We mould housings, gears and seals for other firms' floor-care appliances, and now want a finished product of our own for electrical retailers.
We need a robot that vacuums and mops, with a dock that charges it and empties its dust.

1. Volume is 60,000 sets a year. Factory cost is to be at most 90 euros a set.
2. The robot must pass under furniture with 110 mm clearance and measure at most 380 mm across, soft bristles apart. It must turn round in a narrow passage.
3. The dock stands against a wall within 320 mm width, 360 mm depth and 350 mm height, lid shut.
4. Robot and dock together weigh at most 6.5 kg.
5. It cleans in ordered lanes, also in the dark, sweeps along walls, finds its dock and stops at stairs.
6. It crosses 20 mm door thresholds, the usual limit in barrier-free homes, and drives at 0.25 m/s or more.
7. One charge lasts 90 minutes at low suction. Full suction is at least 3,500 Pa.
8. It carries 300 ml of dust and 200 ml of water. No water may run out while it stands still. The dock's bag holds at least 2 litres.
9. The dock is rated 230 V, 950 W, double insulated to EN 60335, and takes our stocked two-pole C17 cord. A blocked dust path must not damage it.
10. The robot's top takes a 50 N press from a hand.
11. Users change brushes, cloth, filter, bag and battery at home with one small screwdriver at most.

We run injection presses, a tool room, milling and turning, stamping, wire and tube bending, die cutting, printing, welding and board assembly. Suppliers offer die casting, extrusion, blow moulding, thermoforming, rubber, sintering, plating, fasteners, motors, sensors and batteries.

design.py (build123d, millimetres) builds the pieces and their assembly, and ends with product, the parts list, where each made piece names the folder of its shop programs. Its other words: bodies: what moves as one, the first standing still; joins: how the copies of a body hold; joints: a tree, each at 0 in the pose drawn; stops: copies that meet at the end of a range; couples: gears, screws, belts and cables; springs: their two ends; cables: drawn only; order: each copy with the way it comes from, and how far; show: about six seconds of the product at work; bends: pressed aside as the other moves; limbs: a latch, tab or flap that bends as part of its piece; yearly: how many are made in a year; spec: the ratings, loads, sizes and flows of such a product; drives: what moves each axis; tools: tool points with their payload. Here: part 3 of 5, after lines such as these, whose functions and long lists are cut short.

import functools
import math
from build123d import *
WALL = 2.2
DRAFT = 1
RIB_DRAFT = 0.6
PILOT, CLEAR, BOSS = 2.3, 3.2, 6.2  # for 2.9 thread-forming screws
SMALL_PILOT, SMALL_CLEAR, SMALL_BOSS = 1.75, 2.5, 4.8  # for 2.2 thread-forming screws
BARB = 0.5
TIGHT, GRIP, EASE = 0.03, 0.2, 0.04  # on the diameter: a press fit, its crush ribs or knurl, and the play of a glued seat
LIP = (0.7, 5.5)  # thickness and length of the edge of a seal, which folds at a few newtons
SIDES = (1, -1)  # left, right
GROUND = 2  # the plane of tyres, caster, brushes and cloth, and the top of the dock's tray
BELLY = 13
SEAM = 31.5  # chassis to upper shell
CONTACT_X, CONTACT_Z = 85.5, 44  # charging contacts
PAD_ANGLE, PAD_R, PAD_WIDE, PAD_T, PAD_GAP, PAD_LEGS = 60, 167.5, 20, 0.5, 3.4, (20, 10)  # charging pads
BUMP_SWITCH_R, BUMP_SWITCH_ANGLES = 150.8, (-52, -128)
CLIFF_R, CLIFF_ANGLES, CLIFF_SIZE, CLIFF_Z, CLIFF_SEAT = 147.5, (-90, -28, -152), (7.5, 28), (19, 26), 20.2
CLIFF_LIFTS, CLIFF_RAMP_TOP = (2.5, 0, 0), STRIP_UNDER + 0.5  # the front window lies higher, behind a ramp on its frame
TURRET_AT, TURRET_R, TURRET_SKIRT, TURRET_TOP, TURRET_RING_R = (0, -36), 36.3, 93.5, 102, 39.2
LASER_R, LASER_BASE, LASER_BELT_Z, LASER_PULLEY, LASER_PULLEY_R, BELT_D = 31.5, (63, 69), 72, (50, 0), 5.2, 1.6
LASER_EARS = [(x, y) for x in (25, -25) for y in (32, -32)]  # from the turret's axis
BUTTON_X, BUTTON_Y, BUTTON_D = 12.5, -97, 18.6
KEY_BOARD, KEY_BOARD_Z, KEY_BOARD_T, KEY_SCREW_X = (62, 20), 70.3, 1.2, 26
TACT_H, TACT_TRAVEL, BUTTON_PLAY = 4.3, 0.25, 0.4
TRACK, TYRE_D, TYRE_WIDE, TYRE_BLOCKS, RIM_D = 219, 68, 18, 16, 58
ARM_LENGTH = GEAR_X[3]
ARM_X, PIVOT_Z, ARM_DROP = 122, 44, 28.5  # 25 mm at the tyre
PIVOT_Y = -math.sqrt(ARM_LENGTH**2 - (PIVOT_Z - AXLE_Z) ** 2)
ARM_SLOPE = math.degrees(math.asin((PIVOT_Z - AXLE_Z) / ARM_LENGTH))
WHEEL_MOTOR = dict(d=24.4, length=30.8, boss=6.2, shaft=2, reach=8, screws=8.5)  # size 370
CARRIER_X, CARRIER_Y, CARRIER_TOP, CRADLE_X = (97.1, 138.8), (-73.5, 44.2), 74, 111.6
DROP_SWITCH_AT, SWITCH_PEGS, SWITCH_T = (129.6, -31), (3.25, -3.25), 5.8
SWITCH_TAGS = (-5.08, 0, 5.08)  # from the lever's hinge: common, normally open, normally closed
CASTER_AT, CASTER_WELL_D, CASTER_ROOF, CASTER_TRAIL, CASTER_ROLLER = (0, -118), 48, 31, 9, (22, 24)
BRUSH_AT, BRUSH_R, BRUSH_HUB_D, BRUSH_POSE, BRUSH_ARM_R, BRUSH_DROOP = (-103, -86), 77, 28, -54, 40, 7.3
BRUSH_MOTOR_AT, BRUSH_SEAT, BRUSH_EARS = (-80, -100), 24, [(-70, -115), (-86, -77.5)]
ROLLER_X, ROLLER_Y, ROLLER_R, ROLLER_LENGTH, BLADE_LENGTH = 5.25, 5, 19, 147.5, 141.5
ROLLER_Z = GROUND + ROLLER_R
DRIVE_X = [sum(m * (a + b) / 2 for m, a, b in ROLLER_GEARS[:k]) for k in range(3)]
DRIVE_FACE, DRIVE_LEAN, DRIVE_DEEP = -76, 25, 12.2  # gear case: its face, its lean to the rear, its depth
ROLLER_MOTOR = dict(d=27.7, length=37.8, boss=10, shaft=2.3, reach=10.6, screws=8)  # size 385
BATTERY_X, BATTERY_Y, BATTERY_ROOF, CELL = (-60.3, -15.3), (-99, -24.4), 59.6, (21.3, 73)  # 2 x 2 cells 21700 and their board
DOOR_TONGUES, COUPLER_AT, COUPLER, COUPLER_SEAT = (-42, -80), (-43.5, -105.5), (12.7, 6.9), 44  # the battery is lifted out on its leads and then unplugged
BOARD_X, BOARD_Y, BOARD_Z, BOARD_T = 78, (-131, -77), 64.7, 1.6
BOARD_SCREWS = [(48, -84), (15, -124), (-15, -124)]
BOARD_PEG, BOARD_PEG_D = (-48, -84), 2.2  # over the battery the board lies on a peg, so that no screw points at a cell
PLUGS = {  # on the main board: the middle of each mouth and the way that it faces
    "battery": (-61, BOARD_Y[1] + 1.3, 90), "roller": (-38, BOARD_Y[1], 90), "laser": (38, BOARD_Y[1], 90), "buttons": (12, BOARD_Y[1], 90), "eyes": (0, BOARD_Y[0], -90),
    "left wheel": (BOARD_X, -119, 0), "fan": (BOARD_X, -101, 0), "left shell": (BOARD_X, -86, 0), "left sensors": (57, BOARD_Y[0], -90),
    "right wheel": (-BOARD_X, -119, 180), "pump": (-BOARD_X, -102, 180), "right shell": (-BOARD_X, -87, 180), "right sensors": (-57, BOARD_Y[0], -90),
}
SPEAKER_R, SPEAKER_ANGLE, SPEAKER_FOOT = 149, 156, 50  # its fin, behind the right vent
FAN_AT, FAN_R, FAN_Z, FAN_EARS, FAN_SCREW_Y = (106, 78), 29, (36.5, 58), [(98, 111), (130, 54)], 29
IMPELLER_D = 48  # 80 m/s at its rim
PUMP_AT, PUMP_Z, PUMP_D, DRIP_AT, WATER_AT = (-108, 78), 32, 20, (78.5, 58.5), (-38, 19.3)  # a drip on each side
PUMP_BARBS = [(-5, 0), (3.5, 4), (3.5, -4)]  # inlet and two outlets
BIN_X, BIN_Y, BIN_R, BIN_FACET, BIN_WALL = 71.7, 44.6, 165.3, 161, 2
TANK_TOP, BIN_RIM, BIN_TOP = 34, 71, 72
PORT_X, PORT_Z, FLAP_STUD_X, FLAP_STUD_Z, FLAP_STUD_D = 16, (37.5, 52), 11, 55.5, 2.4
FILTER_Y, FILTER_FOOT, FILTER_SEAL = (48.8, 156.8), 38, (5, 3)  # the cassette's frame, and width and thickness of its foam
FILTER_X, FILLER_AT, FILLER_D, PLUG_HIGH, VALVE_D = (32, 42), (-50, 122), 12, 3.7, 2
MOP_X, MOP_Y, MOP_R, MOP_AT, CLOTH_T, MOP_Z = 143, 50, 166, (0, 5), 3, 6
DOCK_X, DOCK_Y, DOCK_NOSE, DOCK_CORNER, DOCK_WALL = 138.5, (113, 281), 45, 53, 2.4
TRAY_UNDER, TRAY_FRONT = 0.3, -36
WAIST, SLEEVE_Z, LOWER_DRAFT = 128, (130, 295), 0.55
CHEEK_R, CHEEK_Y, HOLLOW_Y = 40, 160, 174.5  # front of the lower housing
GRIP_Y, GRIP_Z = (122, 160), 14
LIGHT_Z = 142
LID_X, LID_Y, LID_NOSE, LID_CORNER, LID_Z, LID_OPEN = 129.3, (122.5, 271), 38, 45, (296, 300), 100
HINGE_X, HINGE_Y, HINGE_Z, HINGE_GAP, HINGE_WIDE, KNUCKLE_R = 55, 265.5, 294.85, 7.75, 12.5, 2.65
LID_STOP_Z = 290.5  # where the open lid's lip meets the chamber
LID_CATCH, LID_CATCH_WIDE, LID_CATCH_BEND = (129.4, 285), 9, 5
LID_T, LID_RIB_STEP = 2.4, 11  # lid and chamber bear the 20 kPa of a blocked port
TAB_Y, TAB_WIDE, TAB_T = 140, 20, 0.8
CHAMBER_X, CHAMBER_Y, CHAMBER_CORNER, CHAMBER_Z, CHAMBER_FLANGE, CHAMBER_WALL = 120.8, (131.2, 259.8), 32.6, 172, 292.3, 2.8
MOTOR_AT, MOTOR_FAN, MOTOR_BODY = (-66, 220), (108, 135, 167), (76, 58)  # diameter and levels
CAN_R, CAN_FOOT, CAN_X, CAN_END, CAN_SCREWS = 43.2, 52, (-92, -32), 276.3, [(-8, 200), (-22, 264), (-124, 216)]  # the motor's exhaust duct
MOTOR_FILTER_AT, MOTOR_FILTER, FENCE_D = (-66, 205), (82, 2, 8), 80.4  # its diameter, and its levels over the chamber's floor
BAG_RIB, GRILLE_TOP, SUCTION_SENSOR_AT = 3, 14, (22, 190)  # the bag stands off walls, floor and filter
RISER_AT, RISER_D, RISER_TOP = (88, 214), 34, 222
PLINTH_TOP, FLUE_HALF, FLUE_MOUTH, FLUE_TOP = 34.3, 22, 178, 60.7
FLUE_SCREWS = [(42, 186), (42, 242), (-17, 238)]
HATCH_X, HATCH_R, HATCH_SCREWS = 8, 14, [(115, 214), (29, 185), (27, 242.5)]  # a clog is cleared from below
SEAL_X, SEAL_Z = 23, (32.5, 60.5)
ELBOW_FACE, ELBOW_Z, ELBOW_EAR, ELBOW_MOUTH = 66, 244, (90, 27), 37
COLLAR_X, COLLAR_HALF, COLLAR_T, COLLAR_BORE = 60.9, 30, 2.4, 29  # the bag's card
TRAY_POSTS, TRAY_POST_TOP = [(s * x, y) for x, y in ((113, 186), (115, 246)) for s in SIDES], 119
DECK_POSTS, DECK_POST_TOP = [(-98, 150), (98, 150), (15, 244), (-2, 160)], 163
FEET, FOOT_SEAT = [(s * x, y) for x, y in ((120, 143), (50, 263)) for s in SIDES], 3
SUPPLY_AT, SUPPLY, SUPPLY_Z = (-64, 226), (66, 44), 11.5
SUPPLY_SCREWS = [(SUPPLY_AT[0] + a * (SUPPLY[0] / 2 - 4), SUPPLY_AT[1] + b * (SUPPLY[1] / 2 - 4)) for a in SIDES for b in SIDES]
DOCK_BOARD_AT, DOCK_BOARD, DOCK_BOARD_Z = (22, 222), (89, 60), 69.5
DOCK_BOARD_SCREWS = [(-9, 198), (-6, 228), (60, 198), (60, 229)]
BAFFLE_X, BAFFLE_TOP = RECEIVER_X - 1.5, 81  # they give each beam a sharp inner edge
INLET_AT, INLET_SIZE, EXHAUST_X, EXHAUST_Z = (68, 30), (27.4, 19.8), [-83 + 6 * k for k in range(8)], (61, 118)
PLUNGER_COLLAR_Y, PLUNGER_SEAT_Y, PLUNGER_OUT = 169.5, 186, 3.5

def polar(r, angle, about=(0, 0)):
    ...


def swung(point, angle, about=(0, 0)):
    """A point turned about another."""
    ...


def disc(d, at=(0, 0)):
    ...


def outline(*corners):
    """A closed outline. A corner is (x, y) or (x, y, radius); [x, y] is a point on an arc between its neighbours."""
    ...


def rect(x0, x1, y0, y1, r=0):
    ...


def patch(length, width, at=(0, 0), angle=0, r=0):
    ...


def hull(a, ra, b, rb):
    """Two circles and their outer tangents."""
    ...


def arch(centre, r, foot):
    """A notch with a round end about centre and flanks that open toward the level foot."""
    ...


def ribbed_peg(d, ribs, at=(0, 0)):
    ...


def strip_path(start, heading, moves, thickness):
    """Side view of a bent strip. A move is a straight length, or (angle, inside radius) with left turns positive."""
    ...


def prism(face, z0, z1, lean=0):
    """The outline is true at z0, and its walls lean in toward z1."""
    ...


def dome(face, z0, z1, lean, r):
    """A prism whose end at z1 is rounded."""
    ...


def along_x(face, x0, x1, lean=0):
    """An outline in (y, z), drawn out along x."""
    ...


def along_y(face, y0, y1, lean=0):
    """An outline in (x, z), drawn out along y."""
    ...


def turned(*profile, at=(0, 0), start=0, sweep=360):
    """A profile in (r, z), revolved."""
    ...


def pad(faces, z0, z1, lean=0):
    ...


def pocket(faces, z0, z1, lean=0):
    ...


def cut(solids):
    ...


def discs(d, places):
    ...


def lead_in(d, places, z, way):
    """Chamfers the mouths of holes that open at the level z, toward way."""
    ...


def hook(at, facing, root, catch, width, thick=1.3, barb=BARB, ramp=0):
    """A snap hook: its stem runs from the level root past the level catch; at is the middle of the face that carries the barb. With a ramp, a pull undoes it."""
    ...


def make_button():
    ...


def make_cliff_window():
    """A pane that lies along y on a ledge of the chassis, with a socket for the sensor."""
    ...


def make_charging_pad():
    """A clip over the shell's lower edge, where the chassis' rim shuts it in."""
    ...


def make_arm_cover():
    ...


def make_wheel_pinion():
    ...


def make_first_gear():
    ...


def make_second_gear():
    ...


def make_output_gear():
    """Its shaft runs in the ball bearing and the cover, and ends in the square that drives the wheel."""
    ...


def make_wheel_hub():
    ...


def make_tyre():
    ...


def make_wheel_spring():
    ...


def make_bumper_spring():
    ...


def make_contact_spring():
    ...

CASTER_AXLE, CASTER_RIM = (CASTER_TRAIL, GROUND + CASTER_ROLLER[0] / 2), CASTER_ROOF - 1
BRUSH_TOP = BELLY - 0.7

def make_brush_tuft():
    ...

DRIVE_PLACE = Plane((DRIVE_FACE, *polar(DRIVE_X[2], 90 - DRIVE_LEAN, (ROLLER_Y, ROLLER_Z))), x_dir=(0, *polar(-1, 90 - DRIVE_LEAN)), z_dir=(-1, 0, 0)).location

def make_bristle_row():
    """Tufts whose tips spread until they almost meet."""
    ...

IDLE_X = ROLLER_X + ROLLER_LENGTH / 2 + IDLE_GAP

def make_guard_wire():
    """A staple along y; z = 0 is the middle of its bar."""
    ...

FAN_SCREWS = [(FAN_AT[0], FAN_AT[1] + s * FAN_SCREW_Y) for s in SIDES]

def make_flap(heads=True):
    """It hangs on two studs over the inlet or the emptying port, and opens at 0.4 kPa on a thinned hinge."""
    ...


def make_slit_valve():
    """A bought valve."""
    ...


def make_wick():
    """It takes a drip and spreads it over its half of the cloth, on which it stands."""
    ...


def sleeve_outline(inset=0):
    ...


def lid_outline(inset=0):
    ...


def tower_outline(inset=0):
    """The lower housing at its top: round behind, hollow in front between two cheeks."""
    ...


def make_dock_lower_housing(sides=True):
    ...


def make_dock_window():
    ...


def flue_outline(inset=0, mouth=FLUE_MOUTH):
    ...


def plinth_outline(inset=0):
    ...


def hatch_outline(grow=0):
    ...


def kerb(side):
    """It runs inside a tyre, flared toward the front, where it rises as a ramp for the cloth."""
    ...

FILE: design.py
def make_dock_tray():
    spread = WAIST * math.tan(math.radians(LOWER_DRAFT))
    x, back = DOCK_X + spread, DOCK_Y[1] + spread
    with BuildPart() as tray:
        pad(outline((-x, TRAY_FRONT, 30), (x, TRAY_FRONT, 30), (x, back, DOCK_CORNER + spread), (-x, back, DOCK_CORNER + spread)), TRAY_UNDER, GROUND)
        cut(along_x(outline((TRAY_FRONT - 1, 1.1), (TRAY_FRONT + 7, GROUND + 0.1), (TRAY_FRONT - 1, GROUND + 0.1)), -150, 150))  # ramp
        pad([rect(s * (x - 6.2), s * (x - 4.4), GRIP_Y[0] - 1, GRIP_Y[1] + 3) for s in SIDES], GROUND - 1, GRIP_Z + 2, DRAFT)  # back of the finger holds
        add([kerb(s) for s in SIDES])
        chock = outline((-16, GROUND - 0.5), (-8.3, GROUND - 0.5), (-8.3, GROUND), (-9.6, GROUND + 1.3), (-16, GROUND))
        add([along_x(chock, s * (TRACK - TYRE_WIDE + 1) / 2, s * (TRACK + TYRE_WIDE - 1) / 2) for s in SIDES])  # they square the parked robot and keep it against contacts and seal
        pad((tower_outline(DOCK_WALL - spread + 0.3) - tower_outline(DOCK_WALL - spread + 1.7)) & rect(-200, 200, 206, 300), GROUND - 1, GROUND + 3, DRAFT)
        pad(plinth_outline(), PLINTH_TOP, GROUND - 1, -DRAFT)
        pad(discs(12.4, TRAY_POSTS), TRAY_POST_TOP, GROUND - 1, -2)
        pad(discs(BOSS, SUPPLY_SCREWS), SUPPLY_Z, GROUND - 1, -RIB_DRAFT)
        pad(discs(14, FEET), GROUND - 1, 4.7, DRAFT)
        pad([rect(s * CONTACT_X - 7, s * CONTACT_X + 7, PLUNGER_SEAT_Y + 0.05, PLUNGER_SEAT_Y + 2) for s in SIDES], CONTACT_Z + 4, GROUND - 1, -RIB_DRAFT)
        cut([along_y(arch((s * CONTACT_X, CONTACT_Z), 1.9, 55), PLUNGER_SEAT_Y - 2, PLUNGER_SEAT_Y + 4) for s in SIDES])
        pocket(plinth_outline(2), PLINTH_TOP - 2, 0, -DRAFT)
        pad(discs(BOSS, FLUE_SCREWS), PLINTH_TOP - 8.5, PLINTH_TOP - 1, -RIB_DRAFT)
        pad(discs(BOSS, HATCH_SCREWS), PLINTH_TOP + 7.5, PLINTH_TOP - 1, -RIB_DRAFT)
        pocket(hatch_outline(), PLINTH_TOP + 1, PLINTH_TOP - 3, -3)
        pocket(discs(PILOT, HATCH_SCREWS), PLINTH_TOP - 3, PLINTH_TOP + 6.2)
        pocket(discs(8.6, TRAY_POSTS), TRAY_POST_TOP - WALL, 0, -2)
        pocket(discs(10.6, FEET), 0, FOOT_SEAT)
        pocket(discs(CLEAR, TRAY_POSTS), TRAY_POST_TOP + 1, TRAY_POST_TOP - 3)
        pocket(discs(PILOT, FLUE_SCREWS), PLINTH_TOP + 1, PLINTH_TOP - 9)
        pocket(discs(PILOT, SUPPLY_SCREWS), SUPPLY_Z + 1, GROUND)
    return tray.part


HATCH_Z = PLINTH_TOP - 4


def make_duct_cover():
    """It closes the floor of the duct under the riser."""
    with BuildPart() as cover:
        pad([hatch_outline(4), *[hull(at, 3.8, (min(at[0], RISER_AT[0]), RISER_AT[1]), 8) for at in HATCH_SCREWS]], HATCH_Z, HATCH_Z + 2)
        pad(hatch_outline(0.05), HATCH_Z + 2, PLINTH_TOP, 3)
        pocket(hatch_outline(-1.8), HATCH_Z, HATCH_Z + 2, 3)
        pocket(discs(CLEAR, HATCH_SCREWS), HATCH_Z - 1, PLINTH_TOP)
    return cover.part


def make_floor_duct():
    """It covers the plinth from the robot's port to the riser, and carries the dock's board."""
    with BuildPart() as duct:
        pad(flue_outline(), PLINTH_TOP, FLUE_TOP, DRAFT)
        pad([hull((x, y), 4, (x + (x < 0) * 10, y + math.copysign(10, RISER_AT[1] - y)), 5) for x, y in FLUE_SCREWS], PLINTH_TOP, PLINTH_TOP + WALL)
        pad(disc(RISER_D + 4, RISER_AT), FLUE_TOP - 1, FLUE_TOP + 9, DRAFT)
        pad(discs(BOSS, DOCK_BOARD_SCREWS), DOCK_BOARD_Z, FLUE_TOP - 1, -RIB_DRAFT)
        pad([rect(s * (BAFFLE_X - 1.2), s * BAFFLE_X, FLUE_MOUTH + 1.5, DOCK_BOARD_AT[1] - DOCK_BOARD[1] / 2 - 0.7) for s in SIDES], BAFFLE_TOP, FLUE_TOP - 1, -RIB_DRAFT)
        pocket(flue_outline(2, FLUE_MOUTH - 3), PLINTH_TOP, FLUE_TOP - 2, DRAFT)
        pocket(disc(RISER_D + 0.05, RISER_AT), FLUE_TOP, FLUE_TOP + 10, -RIB_DRAFT)
        lead_in(RISER_D + 0.3, RISER_AT, FLUE_TOP + 9, 1)
        pocket(disc(RISER_D - 4, RISER_AT), FLUE_TOP + 1, FLUE_TOP - 3)
        pocket(discs(CLEAR, FLUE_SCREWS), PLINTH_TOP - 1, PLINTH_TOP + 3)
        pocket(discs(PILOT, DOCK_BOARD_SCREWS), DOCK_BOARD_Z + 1, FLUE_TOP)
    return duct.part


def make_riser():
    with BuildPart() as riser:
        pad(disc(RISER_D) - disc(RISER_D - 4), 0, RISER_TOP - FLUE_TOP)
    return riser.part


def make_port_seal():
    """A soft snout that meets the bin round its emptying door."""
    ring = lambda grow: rect(-SEAL_X - grow, SEAL_X + grow, SEAL_Z[0] - grow, SEAL_Z[1] + grow, 4 + grow)
    flange, edge = HOLLOW_Y - 1.9, BIN_FACET - 1
    with BuildPart() as seal:
        add([along_y(ring(0.25), flange, FLUE_MOUTH + 0.3), along_y(ring(1.4), flange - 1.6, flange), along_y(ring(0), flange - 1.6, edge + LIP[1]), along_y(ring(LIP[0] - 1.6), flange, edge)])
        cut(along_y(ring(-1.6), edge - 1, FLUE_MOUTH + 1))
    return seal.part


PLUNGER_TIP = (PAD_R + PAD_T + 3 - CONTACT_X * math.cos(math.radians(PAD_ANGLE))) / math.sin(math.radians(PAD_ANGLE)) - 3 - PLUNGER_COLLAR_Y  # its ball end meets the pad


def plunger_profile():
    tip = PLUNGER_TIP
    return (0, tip), list(polar(3, -45, (0, tip + 3))), (3, tip + 3), (3, 0), (4.3, 0), (4.3, 1.6), (1.75, 1.6), (1.75, 21.5), (0, 21.5)


def make_contact_plunger():
    with BuildPart() as plunger:
        add(turned(*plunger_profile()))
    return plunger.part


DECK_TOP = SLEEVE_Z[0]
LIGHT_HOLE, RING_T = (22, 188), 7  # the motor floats between two foam rings, each squeezed by 2


def make_dock_deck():
    """The floor of the overhanging housing: it carries the motor and the bag chamber."""
    with BuildPart() as deck:
        pad(sleeve_outline(1.2), WAIST, DECK_TOP)
        pad(sleeve_outline(DOCK_WALL + 0.25) - sleeve_outline(DOCK_WALL + 1.7), DECK_TOP - 1, DECK_TOP + 3, DRAFT)
        pad(tower_outline(DOCK_WALL + 0.25) - tower_outline(DOCK_WALL + 1.7), WAIST + 1, WAIST - 2.5)
        pad(disc(MOTOR_FAN[0] - 3, MOTOR_AT) - disc(MOTOR_FAN[0] - 6, MOTOR_AT), DECK_TOP - 1, DECK_TOP + 2.5)
        pad([patch(180, 1.5, (0, y)) for y in (126, 138)] + [patch(1.5, 146, (x, 193)) for x in (36, 58)] + [patch(1.5, 40, (x, 140)) for x in (-36, -58)], DECK_TOP - 1, DECK_TOP + 7, DRAFT)  # ribs
        pad(discs(11, DECK_POSTS), DECK_POST_TOP, DECK_TOP - 1, -1.5)
        pad(discs(BOSS, TRAY_POSTS), TRAY_POST_TOP, WAIST + 1, -RIB_DRAFT)
        pad(discs(BOSS, CAN_SCREWS), WAIST + 9.5, DECK_TOP - 1, -RIB_DRAFT)
        pocket(discs(PILOT, CAN_SCREWS), WAIST - 1, WAIST + 8.2)
        pocket(discs(7, DECK_POSTS), DECK_POST_TOP - WALL, WAIST - 3, -1.5)
        pocket([disc(MOTOR_BODY[0] + 4, MOTOR_AT), disc(RISER_D + 1, RISER_AT), disc(14, LIGHT_HOLE)], WAIST - 1, DECK_TOP + 1)
        pocket(discs(CLEAR, DECK_POSTS), DECK_POST_TOP + 1, DECK_POST_TOP - 3)
        pocket(discs(PILOT, TRAY_POSTS), TRAY_POST_TOP - 1, WAIST)
    return deck.part


def can_outline(inset=0, end=CAN_END):
    (x, y), r, left, right = MOTOR_AT, CAN_R - inset, CAN_X[0] + inset, CAN_X[1] - inset
    meet = lambda at: (at, y + math.sqrt(r * r - (at - x) ** 2))
    return outline((left, end), meet(left), [x, y - r], meet(right), (right, end))


CAN_NOTCH_Y = 251


def make_motor_can():
    """It hangs under the deck and leads the motor's air to the exhaust filter, away from the mains parts."""
    with BuildPart() as can:
        pad(can_outline(), WAIST, CAN_FOOT, RIB_DRAFT)
        pad([hull(at, 4.5, (max(min(at[0], CAN_X[1] - 8), CAN_X[0]), at[1]), 9) for at in CAN_SCREWS], WAIST, WAIST - WALL)
        pocket(can_outline(2, CAN_END + 5), WAIST, CAN_FOOT + 2, RIB_DRAFT)
        pad([patch(5, 1.2, (x + way * 4.3, CAN_END - 8)) for x, way in zip(CAN_X, SIDES)], WAIST - 4, CAN_FOOT + 1, -RIB_DRAFT)  # they back the filter
        pocket(patch(10, 4.2, (CAN_X[1], CAN_NOTCH_Y)), WAIST - 2, WAIST + 1)  # the motor's leads fill this notch
        pocket(discs(CLEAR, CAN_SCREWS), WAIST - 3, WAIST + 1)
    return can.part


def make_motor_ring():
    """Sponge rubber under the fan's shell."""
    with BuildPart() as ring:
        pad(disc(MOTOR_FAN[0] - 7) - disc(MOTOR_BODY[0] + 0.5), 0, RING_T)
    return ring.part


def make_intake_ring():
    """It seals the fan's eye to the bag chamber."""
    with BuildPart() as ring:
        pad(disc(68) - disc(50), 0, RING_T)
    return ring.part


def light_pin():
    return along_y(disc(3, (0, LIGHT_Z)), 60, DOCK_Y[0] + 5)


def make_dock_upper_housing(sides=True):
    z0, z1 = SLEEVE_Z
    with BuildPart() as housing:
        add(dome(sleeve_outline(), z0, z1, DRAFT, 2.5))
        cut(dome(sleeve_outline(DOCK_WALL), z0, CHAMBER_FLANGE - 2, DRAFT, 0.6))
        pocket(lid_outline(-0.9), z1 + 1, CHAMBER_FLANGE)
        corner = [(109, HINGE_Y - 10), (109, HINGE_Y + 3.2), (97, HINGE_Y + HINGE_GAP, 12)]
        pocket(lid_outline(3.3) + outline(*corner, *[(-x, *rest) for x, *rest in corner[::-1]]), z1 + 1, CHAMBER_FLANGE - 3)  # the lid's rear edge swings down here
        if sides:
            cut(light_pin())
    return housing.part


def chamber_outline(inset=0):
    return rect(inset - CHAMBER_X, CHAMBER_X - inset, CHAMBER_Y[0] + inset, CHAMBER_Y[1] - inset, CHAMBER_CORNER - inset)


ELBOW_SCREWS = [(ELBOW_EAR[0], RISER_AT[1] + s * ELBOW_EAR[1]) for s in SIDES]
CHAMBER_FLOOR = CHAMBER_Z + CHAMBER_WALL


def hinge_pin(side, d, start):
    return along_x(disc(d, (HINGE_Y, HINGE_Z)), side * start, side * 200)


def wall_rib(at, facing):
    """It keeps the bag off a wall of the chamber; at lies on the wall's inner face at the rim, and the rib grows deeper toward the floor."""
    top, lean = CHAMBER_FLANGE - 4, math.tan(math.radians(DRAFT + 0.4))
    face = Pos(0, 0, top) * outline((-1, -1.9), (BAG_RIB - 0.5, -0.4), (BAG_RIB - 0.5, 0.4), (-1, 1.9))
    rib = Solid.extrude(face, Vector(lean, 0, -1) * (top - CHAMBER_FLOOR + 1))
    return Pos(*at) * Rot(0, 0, facing) * rib


BAG_SWITCH_AT, BAG_SWITCH_Z = (COLLAR_X + COLLAR_T / 2, RISER_AT[1]), CHAMBER_FLOOR - 5.7  # the bag's card presses it

def make_bag_chamber(sides=True):
    top, r, (y0, y1) = SLEEVE_Z[1], KNUCKLE_R, CHAMBER_Y
    knuckle = outline((y1 - 1, CHAMBER_FLANGE), (HINGE_Y + r, CHAMBER_FLANGE, HINGE_Z - CHAMBER_FLANGE), (HINGE_Y + r, HINGE_Z + r, r - 0.05), (HINGE_Y - r, HINGE_Z + r, r - 0.3), (HINGE_Y - r, top), (y1 - 1, top))
    floor_ribs = Compound([rect(-100 - 8 * (1 < k < 7), 50 + 50 * (k < 3), y - 0.7, y + 0.7) for k, y in enumerate(range(147, 247, 12))]) - disc(FENCE_D + 12, MOTOR_FILTER_AT)
    with BuildPart() as chamber:
        add(dome(chamber_outline(), top, CHAMBER_Z, DRAFT, 2 + CHAMBER_WALL))
        pad(lid_outline(-0.5) & rect(-200, 200, 0, y1 + 0.3), CHAMBER_FLANGE, top)
        add([along_x(knuckle, s * (HINGE_X - HINGE_WIDE), s * HINGE_X) for s in SIDES])
        pad(rect(-LID_CATCH_WIDE / 2, LID_CATCH_WIDE / 2, LID_CATCH[0] + 0.1, CHAMBER_Y[0] + 1), CHAMBER_FLANGE + 1, LID_CATCH[1], RIB_DRAFT)  # the lid's catch holds under this
        pocket(rect(-LID_CATCH_WIDE / 2 - 1, LID_CATCH_WIDE / 2 + 1, LID_CATCH[0] - 3.6, LID_CATCH[0] + 0.1), CHAMBER_FLANGE - 1, top + 1)
        cut(dome(chamber_outline(CHAMBER_WALL), top, CHAMBER_FLOOR, DRAFT, 2))
        pad(discs(BOSS, DECK_POSTS + ELBOW_SCREWS), DECK_POST_TOP, CHAMBER_Z + 1, -RIB_DRAFT)
        pad(disc(RISER_D + 3.6, RISER_AT), CHAMBER_Z + 1, CHAMBER_Z - 8, DRAFT)
        pad(disc(FENCE_D + 3, MOTOR_FILTER_AT) - disc(FENCE_D, MOTOR_FILTER_AT), CHAMBER_FLOOR + GRILLE_TOP - 3, CHAMBER_Z + 1, -RIB_DRAFT)  # fence of the motor filter
        pad([patch(1.4, 62 - abs(x), (MOTOR_FILTER_AT[0] + x, MOTOR_FILTER_AT[1])) for x in range(-28, 29, 14)], CHAMBER_FLOOR - 1, CHAMBER_FLOOR + MOTOR_FILTER[1])  # the whole filter breathes over these
        pad([rib for rib in floor_ribs.faces() if rib.area > 10], CHAMBER_FLOOR - 1, CHAMBER_FLOOR + BAG_RIB)
        add([wall_rib((x, y0 + CHAMBER_WALL), 90) for x in range(-80, 81, 20)] + [wall_rib((x, y1 - CHAMBER_WALL), -90) for x in range(-80, 41, 20)]
            + [wall_rib((CHAMBER_WALL - CHAMBER_X, y), 0) for y in range(175, 216, 20)])
        pad([patch(SWITCH_T + 3.4, 16.2, BAG_SWITCH_AT, r=1), disc(7, SUCTION_SENSOR_AT)], CHAMBER_Z + 1, BAG_SWITCH_Z - 3.1, RIB_DRAFT)
        pocket(patch(SWITCH_T + EASE, 12.8 + EASE, BAG_SWITCH_AT), BAG_SWITCH_Z - 1.5, CHAMBER_FLOOR + 1, -RIB_DRAFT)
        pocket([patch(1.8, 11.4, BAG_SWITCH_AT), disc(3 + EASE, SUCTION_SENSOR_AT)], BAG_SWITCH_Z - 4, CHAMBER_FLOOR + 1)
        pocket(disc(RISER_D + 0.1, RISER_AT), CHAMBER_FLOOR + 1, CHAMBER_Z - 9, -RIB_DRAFT)
        lead_in(RISER_D + 1, RISER_AT, CHAMBER_Z - 8, -1)
        pocket([patch(5, 2 * math.sqrt(24**2 - (abs(x) + 2.5) ** 2), (MOTOR_AT[0] + x, MOTOR_AT[1]), r=2) for x in (-17.5, -10.5, -3.5, 3.5, 10.5, 17.5)], CHAMBER_Z - 1, CHAMBER_FLOOR + 1)
        pocket(discs(PILOT, DECK_POSTS), DECK_POST_TOP - 1, CHAMBER_Z)
        pocket(discs(PILOT, ELBOW_SCREWS), CHAMBER_FLOOR + 1, DECK_POST_TOP + 2)
        if sides:
            cut([hinge_pin(s, 2.2, HINGE_X - HINGE_WIDE - 1) for s in SIDES])
    return chamber.part


def elbow_pin():
    return along_x(disc(ELBOW_MOUTH, (RISER_AT[1], ELBOW_Z)), 0, ELBOW_FACE + 5)


def make_inlet_elbow(sides=True):
    """It stands over the riser and turns the stream into the bag, whose collar slides down its tracks and is pressed against their front by the seal."""
    (x, y), top = RISER_AT, ELBOW_Z + 24
    shape = lambda inset: outline((ELBOW_FACE + inset, y - 22 + inset), (x, y - 22 + inset), [x + 22 - inset, y], (x, y + 22 - inset), (ELBOW_FACE + inset, y + 22 - inset))
    with BuildPart() as elbow:
        add(dome(shape(0), CHAMBER_FLOOR, top, RIB_DRAFT, 3))
        for s in SIDES:
            edge, front, back, t = y + s * (COLLAR_HALF + 0.3), COLLAR_X, ELBOW_FACE + 0.2, 3.1
            track = outline((back + t, y + s * 19.6), (back + t, edge + s * t), (front - t, edge + s * t), (front - t, edge - s * 6), (front, edge - s * 6), (front, edge), (back, edge), (back, y + s * 19.6))
            pad(track, CHAMBER_FLOOR, ELBOW_Z + 12, RIB_DRAFT)
            add(along_y(outline((front + COLLAR_T + 0.2, CHAMBER_FLOOR), (back + 1, CHAMBER_FLOOR), (back + 1, CHAMBER_FLOOR + 14), (front + COLLAR_T + 0.3, CHAMBER_FLOOR + 3)), edge - s * 4, edge - s * 2.4))  # it guides the card's foot
        pad(hull(ELBOW_SCREWS[0], 4.5, ELBOW_SCREWS[1], 4.5), CHAMBER_FLOOR, CHAMBER_FLOOR + WALL)
        cut(dome(shape(2), CHAMBER_FLOOR, top - 2, RIB_DRAFT, 1))
        pocket(discs(CLEAR, ELBOW_SCREWS), CHAMBER_FLOOR - 1, CHAMBER_FLOOR + 3)
        if sides:
            cut(elbow_pin())
    return elbow.part


def make_inlet_seal(barb=True):
    """It is buttoned into the elbow's mouth, and the bag's card rides over its cone."""
    r, tip, reach = ELBOW_MOUTH / 2, COLLAR_BORE / 2 + 1.1, 4.6
    hold = [(r + 0.05, -2.1), (r + BARB, -2.1), (r + BARB, -2.4)] if barb else []
    with BuildPart() as seal:
        add(turned((r - 1.4, -3.4), (r, -3.4), *hold[::-1], (r + 0.05, 0), (r + 1.9, 0), (r + 1.7, 1), (r - 0.4, 1.3), (tip + LIP[0], reach), (tip, reach), (r - 1.5, 1)))
    return seal.part


def make_motor_filter():
    with BuildPart() as foam:
        pad(disc(MOTOR_FILTER[0]), *MOTOR_FILTER[1:])
    return foam.part


def make_filter_grille():
    """It is pushed into the fence over the motor filter, and its bars hold the bag off it."""
    z0, r = MOTOR_FILTER[2], FENCE_D / 2 - 1
    with BuildPart() as grille:
        pad(ribbed_peg(FENCE_D, 8) - disc(FENCE_D - 4), z0, GRILLE_TOP - 3)
        pad([patch(2 * math.sqrt(r * r - y * y), 1.4, (0, y)) for y in range(-30, 31, 10)], z0, GRILLE_TOP, RIB_DRAFT)
    return grille.part


EXHAUST_HIGH = WAIST - CAN_FOOT - 4.7


def make_exhaust_filter():
    with BuildPart() as foam:
        pad(patch(CAN_X[1] - CAN_X[0] - 4.4, EXHAUST_HIGH, r=1), 0, 10)
    return foam.part


def make_dock_lid(sides=True):
    z0, z1 = LID_Z
    under, room = z1 - LID_T, chamber_outline(CHAMBER_WALL + 0.6)
    with BuildPart() as lid:
        add(dome(lid_outline(), z0, z1, DRAFT, 3.5))
        cut(dome(lid_outline(2.4), z0, under, 20, 1))
        pad(rect(-88, 88, CHAMBER_Y[1] + 1.5, HINGE_Y + 3.5), under + 0.5, under - 0.6)  # it spreads the hinges' load
        pocket([rect(s * (HINGE_X - HINGE_WIDE - 0.3), s * (HINGE_X + 0.3), HINGE_Y - 3.8, 280) for s in SIDES], z0 - 1, HINGE_Z + KNUCKLE_R + 0.3)
        r = KNUCKLE_R
        eye = outline((HINGE_Y - r - 0.15, z1 - 1.5), (HINGE_Y - r, HINGE_Z - r, r - 0.05), (HINGE_Y + r, HINGE_Z - r, r - 0.05), (HINGE_Y + r + 0.1, z0), (HINGE_Y + r + 1, z0), (HINGE_Y + r, z1 - 1.5))
        add([along_x(eye, s * (HINGE_X + 0.3), s * (HINGE_X + 0.3 + HINGE_WIDE)) for s in SIDES])
        toe = swung((CHAMBER_Y[1] - 0.06, LID_STOP_Z), LID_OPEN, (HINGE_Y, HINGE_Z))
        lip = outline((toe[0] - 2, z0 + 1), (toe[0] - 1.85, toe[1] + 0.35), toe, (toe[0] + 0.1, z0 + 0.3), (toe[0] - 1, z0 + 1))
        add([along_x(lip, s * x0, s * x1) for s in SIDES for x0, x1 in ((LID_CATCH_WIDE - 2, HINGE_X - HINGE_WIDE - 1.5), (HINGE_X + HINGE_WIDE + 2, LID_X - LID_CORNER))])  # open, the lid leans on this lip
        pad([patch(1.3, 300, (s * (0.5 + k * LID_RIB_STEP), HINGE_Y)) & room for k in range(1, 10) for s in SIDES], under + 0.5, CHAMBER_FLANGE + 0.2, RIB_DRAFT)  # ribs, whose ends also prop the chamber's walls
        pad(rect(-LID_CATCH_WIDE / 2 - 0.5, LID_CATCH_WIDE / 2 + 0.5, LID_CATCH[0] - 1.9, LID_CATCH[0] + 0.8), under + 0.5, z0 - 0.1)
        add(hook((0, LID_CATCH[0]), 90, z0, LID_CATCH[1], LID_CATCH_WIDE, 1.3, 0.8 if sides else 0, 0.8))  # it keeps the gasket squeezed; about 15 N at the tab undo it
        pocket(patch(TAB_WIDE + 0.6, 2 * TAB_T + 1.2, (0, TAB_Y)), z1 + 1, under - 1)
        if sides:
            cut([hinge_pin(s, 2, HINGE_X - 0.5) for s in SIDES])
    return lid.part


def make_lid_gasket():
    """Very soft foam, squeezed by a quarter."""
    with BuildPart() as gasket:
        pad(chamber_outline(-1) - chamber_outline(CHAMBER_WALL), LID_Z[1] - LID_T - 3.5, LID_Z[1] - LID_T)
    return gasket.part


TAB_MOVES = [6, (-90, 0.8), 1.4, (135, 9.5), 1.5, (150, 1.3), 8.9, (-105, 5), 1.6, (-90, 0.8), 4]
TAB_START = (TAB_Y + 7.65, LID_Z[1] - LID_T - TAB_T / 2)


def make_pull_tab():
    """A loop whose ends pass through the lid and are glued under it."""
    with BuildPart() as tab:
        add(along_x(strip_path(TAB_START, 180, TAB_MOVES, TAB_T), -TAB_WIDE / 2, TAB_WIDE / 2))
    return tab.part


# Circuit boards, bare

def bare_board(face, holes, d, thickness):
    with BuildPart() as board:
        pad(face, 0, thickness)
        pocket(discs(d, holes), -1, thickness + 1)
    return board.part


def make_main_board():
    """With the hole for the peg of the battery's Micro-Fit 3.0 header."""
    x, y, _ = PLUGS["battery"]
    return bare_board(rect(-BOARD_X, BOARD_X, *BOARD_Y) - disc(3, (x, y - 4.6)), [BOARD_PEG, *BOARD_SCREWS], SMALL_CLEAR, BOARD_T)


def make_button_board():
    return bare_board(patch(*KEY_BOARD), [(s * KEY_SCREW_X, 0) for s in SIDES], SMALL_CLEAR, KEY_BOARD_T)


def make_dock_board():
    return bare_board(patch(*DOCK_BOARD, DOCK_BOARD_AT), DOCK_BOARD_SCREWS, CLEAR, BOARD_T)


# Standard parts

def pan_screw(d, length, head, high, point):
    with BuildPart() as screw:
        add(turned((0, -length), (d / 2 - point[0], -length), (d / 2, point[1] - length), (d / 2, 0), (head / 2, 0), (head / 2, high / 2), [head * 0.45, high * 0.8], (head / 3, high), (0, high)))
        pocket([patch(head * 0.55, head * 0.12, angle=a) for a in (0, 90)], high, high * 0.45)
    return screw.part


def make_screw():
    return pan_screw(2.9, 9.5, 5.5, 2.4, (1.15, 2.3))


def make_small_screw():
    return pan_screw(2.2, 6.5, 4.2, 1.8, (0.9, 1.75))


def make_long_small_screw():
    return pan_screw(2.2, 9.5, 4.2, 1.8, (0.9, 1.75))


def make_motor_screw():
    return pan_screw(2.5, 5, 5, 2.1, (0.3, 0.3))


def dowel(d, length, knurl=0):
    with BuildPart() as pin:
        pad(disc(d), 0, length)
        chamfer(pin.edges().filter_by(GeomType.CIRCLE), 0.2)
        if knurl:
            pad(ribbed_peg(d, 6), length - knurl, length - 0.3)
    return pin.part


def ring(bore, d, width):
    with BuildPart() as part:
        pad(disc(d) - disc(bore), 0, width)
    return part.part


def make_gear_pin():
    return dowel(2, 12)


def make_cluster_pin():
    return dowel(3, 14)


def make_caster_axle():
    return dowel(3, 35, 4.5)


def make_lid_pin():
    return dowel(2, 2 * HINGE_WIDE, 6)


def make_wheel_outer_ring():
    return ring(11, 16, 5)


def make_wheel_inner_ring():
    return ring(8, 10.6, 5)


def make_roller_outer_ring():
    return ring(18.2, 21, 4)


def make_roller_inner_ring():
    return ring(15, 17.8, 4)


def make_idle_bush():
    return ring(6, 10, 5)


def make_o_ring():
    with BuildPart() as ring:
        Torus(2.5, 0.5)
    return ring.part


def make_magnet():
    with BuildPart() as magnet:
        pad(disc(6), 0, 3)
    return magnet.part


def make_foot():
    with BuildPart() as foot:
        add(turned((0, 0), (5, 0), (5, -3, 1), (0, -3)))
    return foot.part


# Bought units, to their outer sizes

def can_motor(d, length, boss, shaft, reach, screws, encoder=False):
    """The can's front lies on z = 0 and its screws along y."""
    with BuildPart() as motor:
        add(turned((0, 1.6), (boss / 2, 1.6), (boss / 2, 0), (d / 2, 0, 0.9), (d / 2, 4 - length), (d / 2 - 0.5, 4 - length), (d / 2 - 0.5, -length), (4, -length), (4, -length - 1.5), (0, -length - 1.5)))
        pad([patch(0.5, 2.8, (s * d / 3, 0)) for s in SIDES], -length, -length - 4)
        if encoder:
            pad(disc(d - 3), -length - 1.5, -length - 2.5)  # Hall board
            pad(disc(12), -length - 2.5, -length - 4.5)  # cap over the magnet disc
        pocket(disc(shaft + 0.06), 2, -6)
        pocket(discs(2.5, [(0, s * screws) for s in SIDES]), 1, -4)
    return motor.part


def motor_shaft(shaft, reach, **can):
    with BuildPart() as rotor:
        pad(disc(shaft), -5.9, reach)
        chamfer(rotor.edges().group_by(Axis.Z)[-1], 0.2)
        pad(ribbed_peg(shaft, 6), reach - 5, reach - 0.5)
    return rotor.part


def make_wheel_motor():
    return can_motor(**WHEEL_MOTOR, encoder=True)


def make_wheel_motor_shaft():
    return motor_shaft(**WHEEL_MOTOR)


def make_roller_motor():
    return can_motor(**ROLLER_MOTOR)


def make_roller_motor_shaft():
    return motor_shaft(**ROLLER_MOTOR)


def make_brush_gearmotor():
    with BuildPart() as unit:
        pad(hull(BRUSH_AT, 10.5, BRUSH_MOTOR_AT, 14), BRUSH_SEAT, BRUSH_SEAT + 12)
        pad([hull(ear, 4, BRUSH_MOTOR_AT, 6) for ear in BRUSH_EARS], BRUSH_SEAT, BRUSH_SEAT + 2)
        pad(disc(24.4, BRUSH_MOTOR_AT), BRUSH_SEAT + 12, BRUSH_SEAT + 31)
        pad([patch(0.5, 2.8, (BRUSH_MOTOR_AT[0] + s * 8, BRUSH_MOTOR_AT[1])) for s in SIDES], BRUSH_SEAT + 31, BRUSH_SEAT + 34)
        pad(disc(10.2, BRUSH_AT), BRUSH_SEAT, BELLY + 0.3)
        pocket(disc(7.3, BRUSH_AT), BELLY, BRUSH_SEAT + 4)
        pocket(discs(CLEAR, BRUSH_EARS), BRUSH_SEAT - 1, BRUSH_SEAT + 3)
    return unit.part


def make_brush_shaft():
    with BuildPart() as shaft:
        pad(disc(7.2), BRUSH_TOP, BRUSH_SEAT + 3.9)
        pad(patch(5, 5), BRUSH_TOP, 8.6)
        pocket(disc(SMALL_PILOT), 8, 15.5)
    return shaft.part


def make_laser_base():
    z0, z1 = LASER_BASE
    with BuildPart() as base:
        pad(hull((0, 0), LASER_R + 3, LASER_PULLEY, 14), z0, z1)
        pad([hull(ear, 4, (0, 0), 8) for ear in LASER_EARS], z1 - WALL, z1)
        pad(disc(24.4, LASER_PULLEY), z0, z0 - 8)  # its motor
        pad(disc(25), z1, z1 + 8)  # the head's bearing and coil
        pocket(disc(2.06, LASER_PULLEY), z1, z1 - 6)
        pocket(discs(CLEAR, LASER_EARS), z0, z1)
    return base.part


def belt_seat(r):
    return Solid.make_torus(r + BELT_D / 2 - 0.5, BELT_D / 2, Plane.XY.offset(LASER_BELT_Z))


def make_laser_head():
    with BuildPart() as head:
        add(turned((12.55, LASER_BASE[1] + 0.6), (LASER_R, LASER_BASE[1] + 0.6), (LASER_R, TURRET_TOP - 4, 2), (0, TURRET_TOP - 4), (0, LASER_BASE[1] + 8.1), (12.55, LASER_BASE[1] + 8.1)))
        cut(belt_seat(LASER_R))
        cut([Rot(0, 0, a) * along_x(disc(d, (0, 88.5)), LASER_R - 6, LASER_R + 1) for a, d in ((-8, 7.5), (40, 5))])  # lens and emitter
    return head.part


def make_laser_lens():
    with BuildPart() as lens:
        add(Rot(0, 0, -8) * along_x(disc(7.5, (0, 88.5)), LASER_R - 6, LASER_R - 0.6))
    return lens.part


def make_laser_pulley():
    with BuildPart() as pulley:
        pad(disc(2), LASER_BASE[1] - 5.9, LASER_BELT_Z)
        pad(disc(2 * LASER_PULLEY_R), LASER_BELT_Z - 2, LASER_BELT_Z + 2)
        cut(belt_seat(LASER_PULLEY_R))
    return pulley.part


def make_laser_belt():
    path = Pos(0, 0, LASER_BELT_Z) * hull((0, 0), LASER_R + BELT_D / 2 - 0.5, LASER_PULLEY, LASER_PULLEY_R + BELT_D / 2 - 0.5).outer_wire()
    with BuildPart() as belt:
        with BuildSketch(Plane(path @ 0, z_dir=path % 0)):
            Circle(BELT_D / 2 - 0.01)
        sweep(path=path)
    return belt.part


def make_fan_housing():
    (x, y), (z0, z1) = FAN_AT, FAN_Z
    with BuildPart() as fan:
        pad([disc(2 * FAN_R, FAN_AT), rect(x, x + 37, y - 19, y - 3), *discs(BOSS, FAN_SCREWS)], z0, z1)
        pad([hull(ear, 4.2, FAN_AT, 6) for ear in FAN_EARS], z0, z0 + WALL)
        pad(disc(30, FAN_AT), z0, z0 - 11)  # its motor
        pocket([disc(IMPELLER_D + 4, FAN_AT), rect(x, x + 38, y - 17.5, y - 4.5)], z0 + 2.5, z1 - 2)
        pocket(disc(26, FAN_AT), z1 - 3, z1)
        pocket(disc(3.06, FAN_AT), z0 + 3, z0 - 8)
        pocket(discs(CLEAR, FAN_EARS), z0 - 1, z0 + 3)
        pocket(discs(PILOT, FAN_SCREWS), z1, z1 - 7)
    return fan.part


def impeller(d, z0, z1, shaft, foot, blades):
    with BuildPart() as wheel:
        pad(disc(shaft), foot, z0 + 4)
        pad(disc(d), z0, z0 + 1.2)
        pad([patch(d * 0.28, 1, polar(d * 0.34, 360 * k / blades), 360 * k / blades + 35) for k in range(blades)], z0 + 1, z1)
    return wheel.part


def make_fan_impeller():
    return impeller(IMPELLER_D, FAN_Z[0] + 3.2, FAN_Z[1] - 3, 3, FAN_Z[0] - 7.9, 9)


def make_dock_motor():
    (d, z0, z1), (body, foot) = MOTOR_FAN, MOTOR_BODY
    with BuildPart() as motor:
        add(turned((0, z1), (d / 2, z1, 5), (d / 2, z0), (body / 2, z0), (body / 2, foot + 12, 6), (14, foot + 12), (14, foot, 2), (0, foot)))
        pad(patch(body - 6, 14), foot + 13, foot + 3)  # brush holders
        cut(turned((0, z1 + 1), (19, z1 + 1), (19, z1 - 1), (d / 2 - 1.5, z1 - 1, 4), (d / 2 - 1.5, z0 + 2), (body / 2 - 14, z0 + 2), (body / 2 - 14, foot + 20), (4.03, foot + 20), (4.03, foot + 4), (0, foot + 4)))
        cut([along_x(patch(18, 10, (0, foot + 27), r=2), -body, body).moved(Rot(0, 0, a)) for a in (0, 90)])  # where the air leaves
    return motor.part


def make_dock_rotor():
    with BuildPart() as rotor:
        add(impeller(90, MOTOR_FAN[1] + 12, MOTOR_FAN[2] - 4, 8, MOTOR_BODY[1] + 4.1, 9))
        pad(disc(38), MOTOR_BODY[1] + 34, MOTOR_FAN[1] - 8)  # armature
        pad(disc(24), MOTOR_BODY[1] + 22, MOTOR_BODY[1] + 34)  # commutator
    return rotor.part


def make_battery():
    d, length = CELL
    with BuildPart() as pack:
        add(along_y(patch(2 * d + 0.6, 2 * d + 0.6, (0, d + 0.3), r=d / 2), -length / 2, length / 2))
        fillet(pack.faces().filter_by(Axis.Y).edges(), 1.5)
    return pack.part


def make_battery_plug():
    """Its ears lie on z = 0; the battery's half hangs below."""
    wide, thick = COUPLER
    with BuildPart() as plug:
        pad(patch(wide, thick), 6, -18.5)
        pad(patch(wide + 3.6, thick - 2), 0, 1.5)
        add([hook((s * wide / 2, 0), 90 - 90 * s, -0.5, -WALL - 0.05, 4, barb=0.6) for s in SIDES])
    return plug.part


def make_switch():
    """A 13 x 6 microswitch on its side; the lever lies at +y."""
    with BuildPart() as case:
        pad(rect(-6.4, 6.4, -1.5, 5, 0.4), 0, SWITCH_T)
        pad([patch(0.5, 3.5, (x, -3.2)) for x in SWITCH_TAGS], 2.3, 3.5)
        pocket(discs(2, [(x, 0) for x in SWITCH_PEGS]), 0, SWITCH_T)
    return case.part


def make_switch_lever():
    with BuildPart() as lever:
        pad(outline((-5.7, 5), (-5.1, 5), (-5.1, 5.25), (5.2, 7.5), (5.15, 7.78), (-5.7, 5.45)), 0.9, 4.9)
    return lever.part


def make_pressed_lever():
    """As the bag's card holds it down, 2 mm from free."""
    with BuildPart() as lever:
        pad(outline((-5.7, 5), (-5.1, 5), (-5.1, 5.2), (5.2, 5.5), (5.2, 5.74), (-5.7, 5.42)), 0.9, 4.9)
    return lever.part


def make_suction_sensor():
    """Its port stands on z = 0."""
    with BuildPart() as sensor:
        pad(patch(14, 10, r=1), 0, -5)
        pad(disc(3) - disc(1.2), 0, 6)
    return sensor.part


def make_tact_switch():
    with BuildPart() as case:
        pad(patch(6, 6), 0, 3.5)
        pocket(disc(3.6), 3.5, 2 - TACT_TRAVEL)
    return case.part


def make_tact_plunger():
    with BuildPart() as plunger:
        pad(disc(3.5), 2, TACT_H)
    return plunger.part


def make_cliff_sensor():
    with BuildPart() as sensor:
        pad(patch(CLIFF_SIZE[0] - 2.5 - EASE, 16.6 - EASE, r=0.5), CLIFF_Z[1], CLIFF_SEAT + 3, RIB_DRAFT)
        pad(discs(4, [(0, 4.5), (0, -4.5)]), CLIFF_SEAT + 3, CLIFF_SEAT + 1.4, 10)
    return sensor.part


def make_obstacle_sensor():
    """It is pushed up on a fin of the deck and looks along x."""
    with BuildPart() as sensor:
        pad(rect(-4.5, 3, -7, 7, 1), -5, 5)
        add([along_x(disc(4.6, (s * 3.2, 0)), 3, 5.5, 10) for s in SIDES])
        pocket(patch(1.8 + EASE, 10 + EASE, (-2, 0)), -4, 5, -RIB_DRAFT)
    return sensor.part


def lamp(d, length):
    with BuildPart() as led:
        add(turned((0, -1), (d / 2 + 0.4, -1), (d / 2 + 0.4, 0), (d / 2, 0), (d / 2, length - d / 2), list(polar(d / 2, 45, (0, length - d / 2))), (0, length)))
        pad([patch(0.5, 0.5, (s * 1.27, 0)) for s in SIDES], -1, -5)
    return led.part


def make_receiver():
    """Its lens stands on z = 0."""
    with BuildPart() as receiver:
        pad(patch(5, 4), 0, -3.4)
        add(turned((0, 0), (1.5, 0), (1.5, 2.6, 1), (0, 2.6)))
    return receiver.part


def make_status_light():
    return lamp(3, 3.2)


def make_hall_sensor():
    with BuildPart() as sensor:
        pad(patch(10, 4), 0, 1)
        pad(patch(4, 3), 1, 2.5)
    return sensor.part


def make_speaker():
    with BuildPart() as speaker:
        add(turned((12.5, 0), (14, 0), (14, 2.4), (8, 3.2), (8, 5), (0, 5), (0, 1.2)))
    return speaker.part


def make_pump():
    """It lies along z, with its barbs at the far end."""
    with BuildPart() as pump:
        pad(disc(PUMP_D + 0.04), -20, 14)
        pad(discs(3.4, PUMP_BARBS), 14, 20)
        pad([patch(0.5, 2.5, (s * 6, 0)) for s in SIDES], -20, -23)
        pocket(discs(1.8, PUMP_BARBS), 20, 12)
    return pump.part


def make_filter():
    x0, x1 = FILTER_X
    with BuildPart() as cassette:
        pad(rect(x0 + 0.05, x1 - 0.05, *FILTER_Y), FILTER_FOOT, BIN_RIM)
        for x, way in ((x0, 1), (x1, -1)):  # pleats
            pocket([outline((x - way, y + way - 1.8), (x + way * 8, y + way), (x - way, y + way + 1.8)) for y in range(56, 150, 4)], FILTER_FOOT + 3, BIN_TOP - 4)
    return cassette.part


def make_filter_seal():
    """The foam round the cassette's ends and foot, which the bin squeezes by a third."""
    (y0, y1), (wide, thick), x = FILTER_Y, FILTER_SEAL, FILTER_X[0] + 0.05
    with BuildPart() as seal:
        add(along_x(rect(y0 - thick, y1 + thick, FILTER_FOOT - thick, BIN_RIM) - rect(y0, y1, FILTER_FOOT, BIN_TOP), x, x + wide))
    return seal.part


def make_tape():
    with BuildPart() as tape:
        pad(patch(50, 16), GROUND + CLOTH_T, MOP_Z)
    return tape.part


BAG_Z = (CHAMBER_FLOOR + BAG_RIB, CHAMBER_FLANGE)
COLLAR = Pos(COLLAR_X, RISER_AT[1], CHAMBER_FLOOR) * Rot(0, -RIB_DRAFT, 0)  # it lies against the front of its tracks


def make_bag():
    face, neck, lean = COLLAR_X - 4, (0, ELBOW_Z - CHAMBER_FLOOR), DRAFT + 0.4
    shape = lambda t: outline((t - 115.5, 136.5 + t, 29 - t), (116 - t, 136.5 + t, 29 - t), (116 - t, 180 - t, 8 - t), (face - t, 180 - t, 2), (face - t, 254.5 - t, 8 - t), (t - 115.5, 254.5 - t, 29 - t))
    hump = lambda t: prism(disc(FENCE_D + 5 + 2 * t, MOTOR_FILTER_AT), CHAMBER_FLOOR, CHAMBER_FLOOR + GRILLE_TOP + t)
    with BuildPart() as bag:
        add(prism(shape(0), BAG_Z[1], BAG_Z[0], lean) - hump(0))
        add(COLLAR * along_x(disc(44, neck), -5.6, 0))
        cut(prism(shape(0.8), BAG_Z[1] - 1, BAG_Z[0] + 0.8, lean) - hump(0.8))
        cut(COLLAR * along_x(disc(COLLAR_BORE, neck), -8, 1))
    return bag.part


def make_bag_collar():
    """It stands on z = 0, with the bag at -x."""
    neck, top = ELBOW_Z - CHAMBER_FLOOR, CHAMBER_FLANGE - CHAMBER_FLOOR - 2
    with BuildPart() as collar:
        add(along_x(rect(-COLLAR_HALF, COLLAR_HALF, 0, neck + 26, 3) + rect(-22, 22, neck, top, 8), 0, COLLAR_T))
        cut([along_x(face, -1, 4) for face in (disc(COLLAR_BORE, (0, neck)), hull((-9, top - 9), 5, (9, top - 9), 5))])
    return collar.part


def make_power_supply():
    x, y = SUPPLY_AT
    with BuildPart() as unit:
        pad(patch(*SUPPLY, SUPPLY_AT), SUPPLY_Z, SUPPLY_Z + BOARD_T)
        pad([patch(20, 20, SUPPLY_AT), disc(13, (x - 19, y + 4)), disc(8, (x + 17, y - 6)), patch(2, 24, (x + 12, y + 4))], SUPPLY_Z + BOARD_T, SUPPLY_Z + 21)
        pad([patch(6, 12, (x + s * 29.5, y)) for s in SIDES], SUPPLY_Z + BOARD_T, SUPPLY_Z + 10)
        pocket(discs(CLEAR, SUPPLY_SCREWS), SUPPLY_Z - 1, SUPPLY_Z + 3)
    return unit.part


def make_mains_inlet():
    """Its flange lies on z = 0 and its body behind."""
    wide, high = INLET_SIZE
    with BuildPart() as inlet:
        pad(patch(wide + 3.4, high + 3.4, r=2), 0, 2)
        pad(patch(wide - 0.2, high - 0.2, r=1), 0, -18)
        pad([patch(0.8, 4.8, (s * 7, 0)) for s in SIDES], -18, -24)
        add([hook((s * (wide / 2 - 0.1), 0), 90 - 90 * s, -1, -DOCK_WALL - 0.1, 8, barb=0.6) for s in SIDES])
        pocket(outline((-12, -8), (12, -8), (12, 3), (7, 8), (-7, 8), (-12, 3)), 2, -15)
        pad([patch(2, 4, (s * 7, -2)) for s in SIDES], -15, -3)
    return inlet.part


# Places

def facing(origin, z_dir, x_dir):
    return Plane(origin, x_dir=x_dir, z_dir=z_dir).location


def from_above(places, z):
    return [Pos(x, y, z) for x, y in places]


def from_below(places, z):
    return [Pos(x, y, z) * Rot(180, 0, 0) for x, y in places]


def radial(r, angles, z=0):
    return [Rot(0, 0, a) * Pos(r, 0, z) for a in angles]


ARMS = [facing((s * ARM_X, PIVOT_Y, PIVOT_Z), (s, 0, 0), (0, *polar(1, -ARM_SLOPE))) for s in SIDES]
AXLES = [arm * Pos(ARM_LENGTH, 0) for arm in ARMS]
SOCKET = DRIVE_PLACE * Pos(DRIVE_X[2], 0)

ROLLER = facing((ROLLER_X, ROLLER_Y, ROLLER_Z), (1, 0, 0), (0, *polar(-1, 90 - DRIVE_LEAN)))
IDLE_END = facing((IDLE_X, ROLLER_Y, ROLLER_Z), (1, 0, 0), (0, 1, 0))
CASTER_WHEEL = facing((CASTER_AT[0], CASTER_AT[1] + CASTER_AXLE[0], CASTER_AXLE[1]), (1, 0, 0), (0, 1, 0))
BRUSH = Pos(*BRUSH_AT) * Rot(0, 0, BRUSH_POSE)
LASER = Pos(*TURRET_AT)
PUMP = facing((*PUMP_AT, PUMP_Z), (0, 1, 0), (0, 0, 1))
SPEAKER = Rot(0, 0, SPEAKER_ANGLE) * Pos(SPEAKER_R, 0, SPEAKER_FOOT) * Rot(0, RIB_DRAFT - 90, 0) * Pos(8, 0, -5)
BUTTONS = [(s * BUTTON_X, BUTTON_Y) for s in SIDES]
CLIFFS = [place * Pos(0, 0, lift) for place, lift in zip(radial(CLIFF_R, CLIFF_ANGLES), CLIFF_LIFTS)]
DROP_SWITCHES = [facing((s * DROP_SWITCH_AT[0], DROP_SWITCH_AT[1], CARRIER_TOP - 2 - SWITCH_T * (s > 0)), (0, 0, s), (-s, 0, 0)) for s in SIDES]
BUMP_SWITCHES = [place * facing((0, 0, SWITCH_T * (s > 0)), (0, 0, -s), (0, s, 0)) for place, s in zip(radial(BUMP_SWITCH_R, BUMP_SWITCH_ANGLES, SEAM), SIDES)]
BIN_LEAN = (BIN_RIM - FLAP_STUD_Z) * math.tan(math.radians(RIB_DRAFT))
FLAPS = [facing((0, y, FLAP_STUD_Z), (0, *polar(1, tilt)), (-1, 0, 0)) for y, tilt in ((BIN_Y + BIN_WALL + BIN_LEAN, RIB_DRAFT), (BIN_FACET - BIN_LEAN, -RIB_DRAFT))]
DOCK_BACK = facing((0, DOCK_Y[1], WAIST), (0, *polar(1, LOWER_DRAFT)), (-1, 0, 0))  # the lower housing's rear face, from its top edge
PLUNGERS = [facing((s * CONTACT_X, PLUNGER_COLLAR_Y, CONTACT_Z), (0, 1, 0), (1, 0, 0)) for s in SIDES]
BAG_SWITCH = facing((BAG_SWITCH_AT[0] - SWITCH_T / 2, BAG_SWITCH_AT[1], BAG_SWITCH_Z), (1, 0, 0), (0, 1, 0))
SUCTION_SENSOR = Pos(*SUCTION_SENSOR_AT, BAG_SWITCH_Z - 3.1)
INLET_SEAL = facing((ELBOW_FACE + (ELBOW_Z - CHAMBER_FLOOR) * math.tan(math.radians(RIB_DRAFT)), RISER_AT[1], ELBOW_Z), (-math.cos(math.radians(RIB_DRAFT)), 0, math.sin(math.radians(RIB_DRAFT))), (0, 1, 0))

if __name__ == "__main__":
    screw, small_screw, motor_screw, valve = make_screw(), make_small_screw(), make_motor_screw(), make_slit_valve()
    long_screw, switch, lever, magnet = make_long_small_screw(), make_switch(), make_switch_lever(), make_magnet()
    cliff_window, cliff_sensor, obstacle_sensor, hall_sensor, charging_pad = make_cliff_window(), make_cliff_sensor(), make_obstacle_sensor(), make_hall_sensor(), make_charging_pad()
    button, tact_switch, tact_plunger, receiver = make_button(), make_tact_switch(), make_tact_plunger(), make_receiver()
    arm_cover, wheel_pinion, first_gear, second_gear, output_gear = make_arm_cover(), make_wheel_pinion(), make_first_gear(), make_second_gear(), make_output_gear()
    wheel_motor, wheel_shaft, hub, tyre, gear_pin = make_wheel_motor(), make_wheel_motor_shaft(), make_wheel_hub(), make_tyre(), make_gear_pin()
    outer_ring, inner_ring, wheel_spring, bumper_spring, contact_spring = make_wheel_outer_ring(), make_wheel_inner_ring(), make_wheel_spring(), make_bumper_spring(), make_contact_spring()
    tuft, bristle_row, wick, guard_wire, flap, tape = make_brush_tuft(), make_bristle_row(), make_wick(), make_guard_wire(), make_flap(), make_tape()
    plunger, lid_pin, foot = make_contact_plunger(), make_lid_pin(), make_foot()
    assembly = Compound(children=[
        make_dock_tray(),  # Dock tray-1
        *[place * foot for place in from_above(FEET, FOOT_SEAT)],  # Foot
        make_duct_cover(),  # Duct cover-1
        *[place * screw for place in from_below(HATCH_SCREWS, HATCH_Z)],  # Duct cover screw
        make_power_supply(),  # Power supply-1
        *[place * screw for place in from_above(SUPPLY_SCREWS, SUPPLY_Z + BOARD_T)],  # Supply screw
        make_floor_duct(),  # Floor duct-1
        *[place * screw for place in from_above(FLUE_SCREWS, PLINTH_TOP + WALL)],  # Floor duct screw
        Pos(0, 0, DOCK_BOARD_Z) * make_dock_board(),  # Dock board-1
        *[place * screw for place in from_above(DOCK_BOARD_SCREWS, DOCK_BOARD_Z + BOARD_T)],  # Dock board screw
        Pos(*RISER_AT, FLUE_TOP) * make_riser(),  # Riser-1
        make_dock_lower_housing(),  # Lower housing-1
        make_dock_window(),  # Dock window-1
        make_port_seal(),  # Port seal-1
        DOCK_BACK * Pos(-INLET_AT[0], INLET_AT[1] - WAIST) * make_mains_inlet(),  # Mains inlet-1
        DOCK_BACK * Pos(-sum(CAN_X) / 2, CAN_FOOT + 2 + EXHAUST_HIGH / 2 - WAIST, -DOCK_WALL - 10) * make_exhaust_filter(),  # Exhaust filter-1
        *[place * plunger for place in PLUNGERS],  # Contact plunger
        *[place * Pos(0, 0, 1.6) * contact_spring for place in PLUNGERS],  # Contact spring
        make_dock_deck(),  # Dock deck-1
        *[place * screw for place in from_below(TRAY_POSTS, TRAY_POST_TOP - WALL)],  # Tray screw
        Pos(*MOTOR_AT, DECK_TOP) * make_motor_ring(),  # Motor ring-1
        Pos(*MOTOR_AT) * make_dock_motor(),  # Dock motor-1
        Pos(*MOTOR_AT) * make_dock_rotor(),  # Dock rotor-1
        make_motor_can(),  # Motor can-1
        *[place * screw for place in from_below(CAN_SCREWS, WAIST - WALL)],  # Motor can screw
        Pos(*MOTOR_AT, CHAMBER_Z - RING_T) * make_intake_ring(),  # Intake ring-1
        make_dock_upper_housing(),  # Upper housing-1
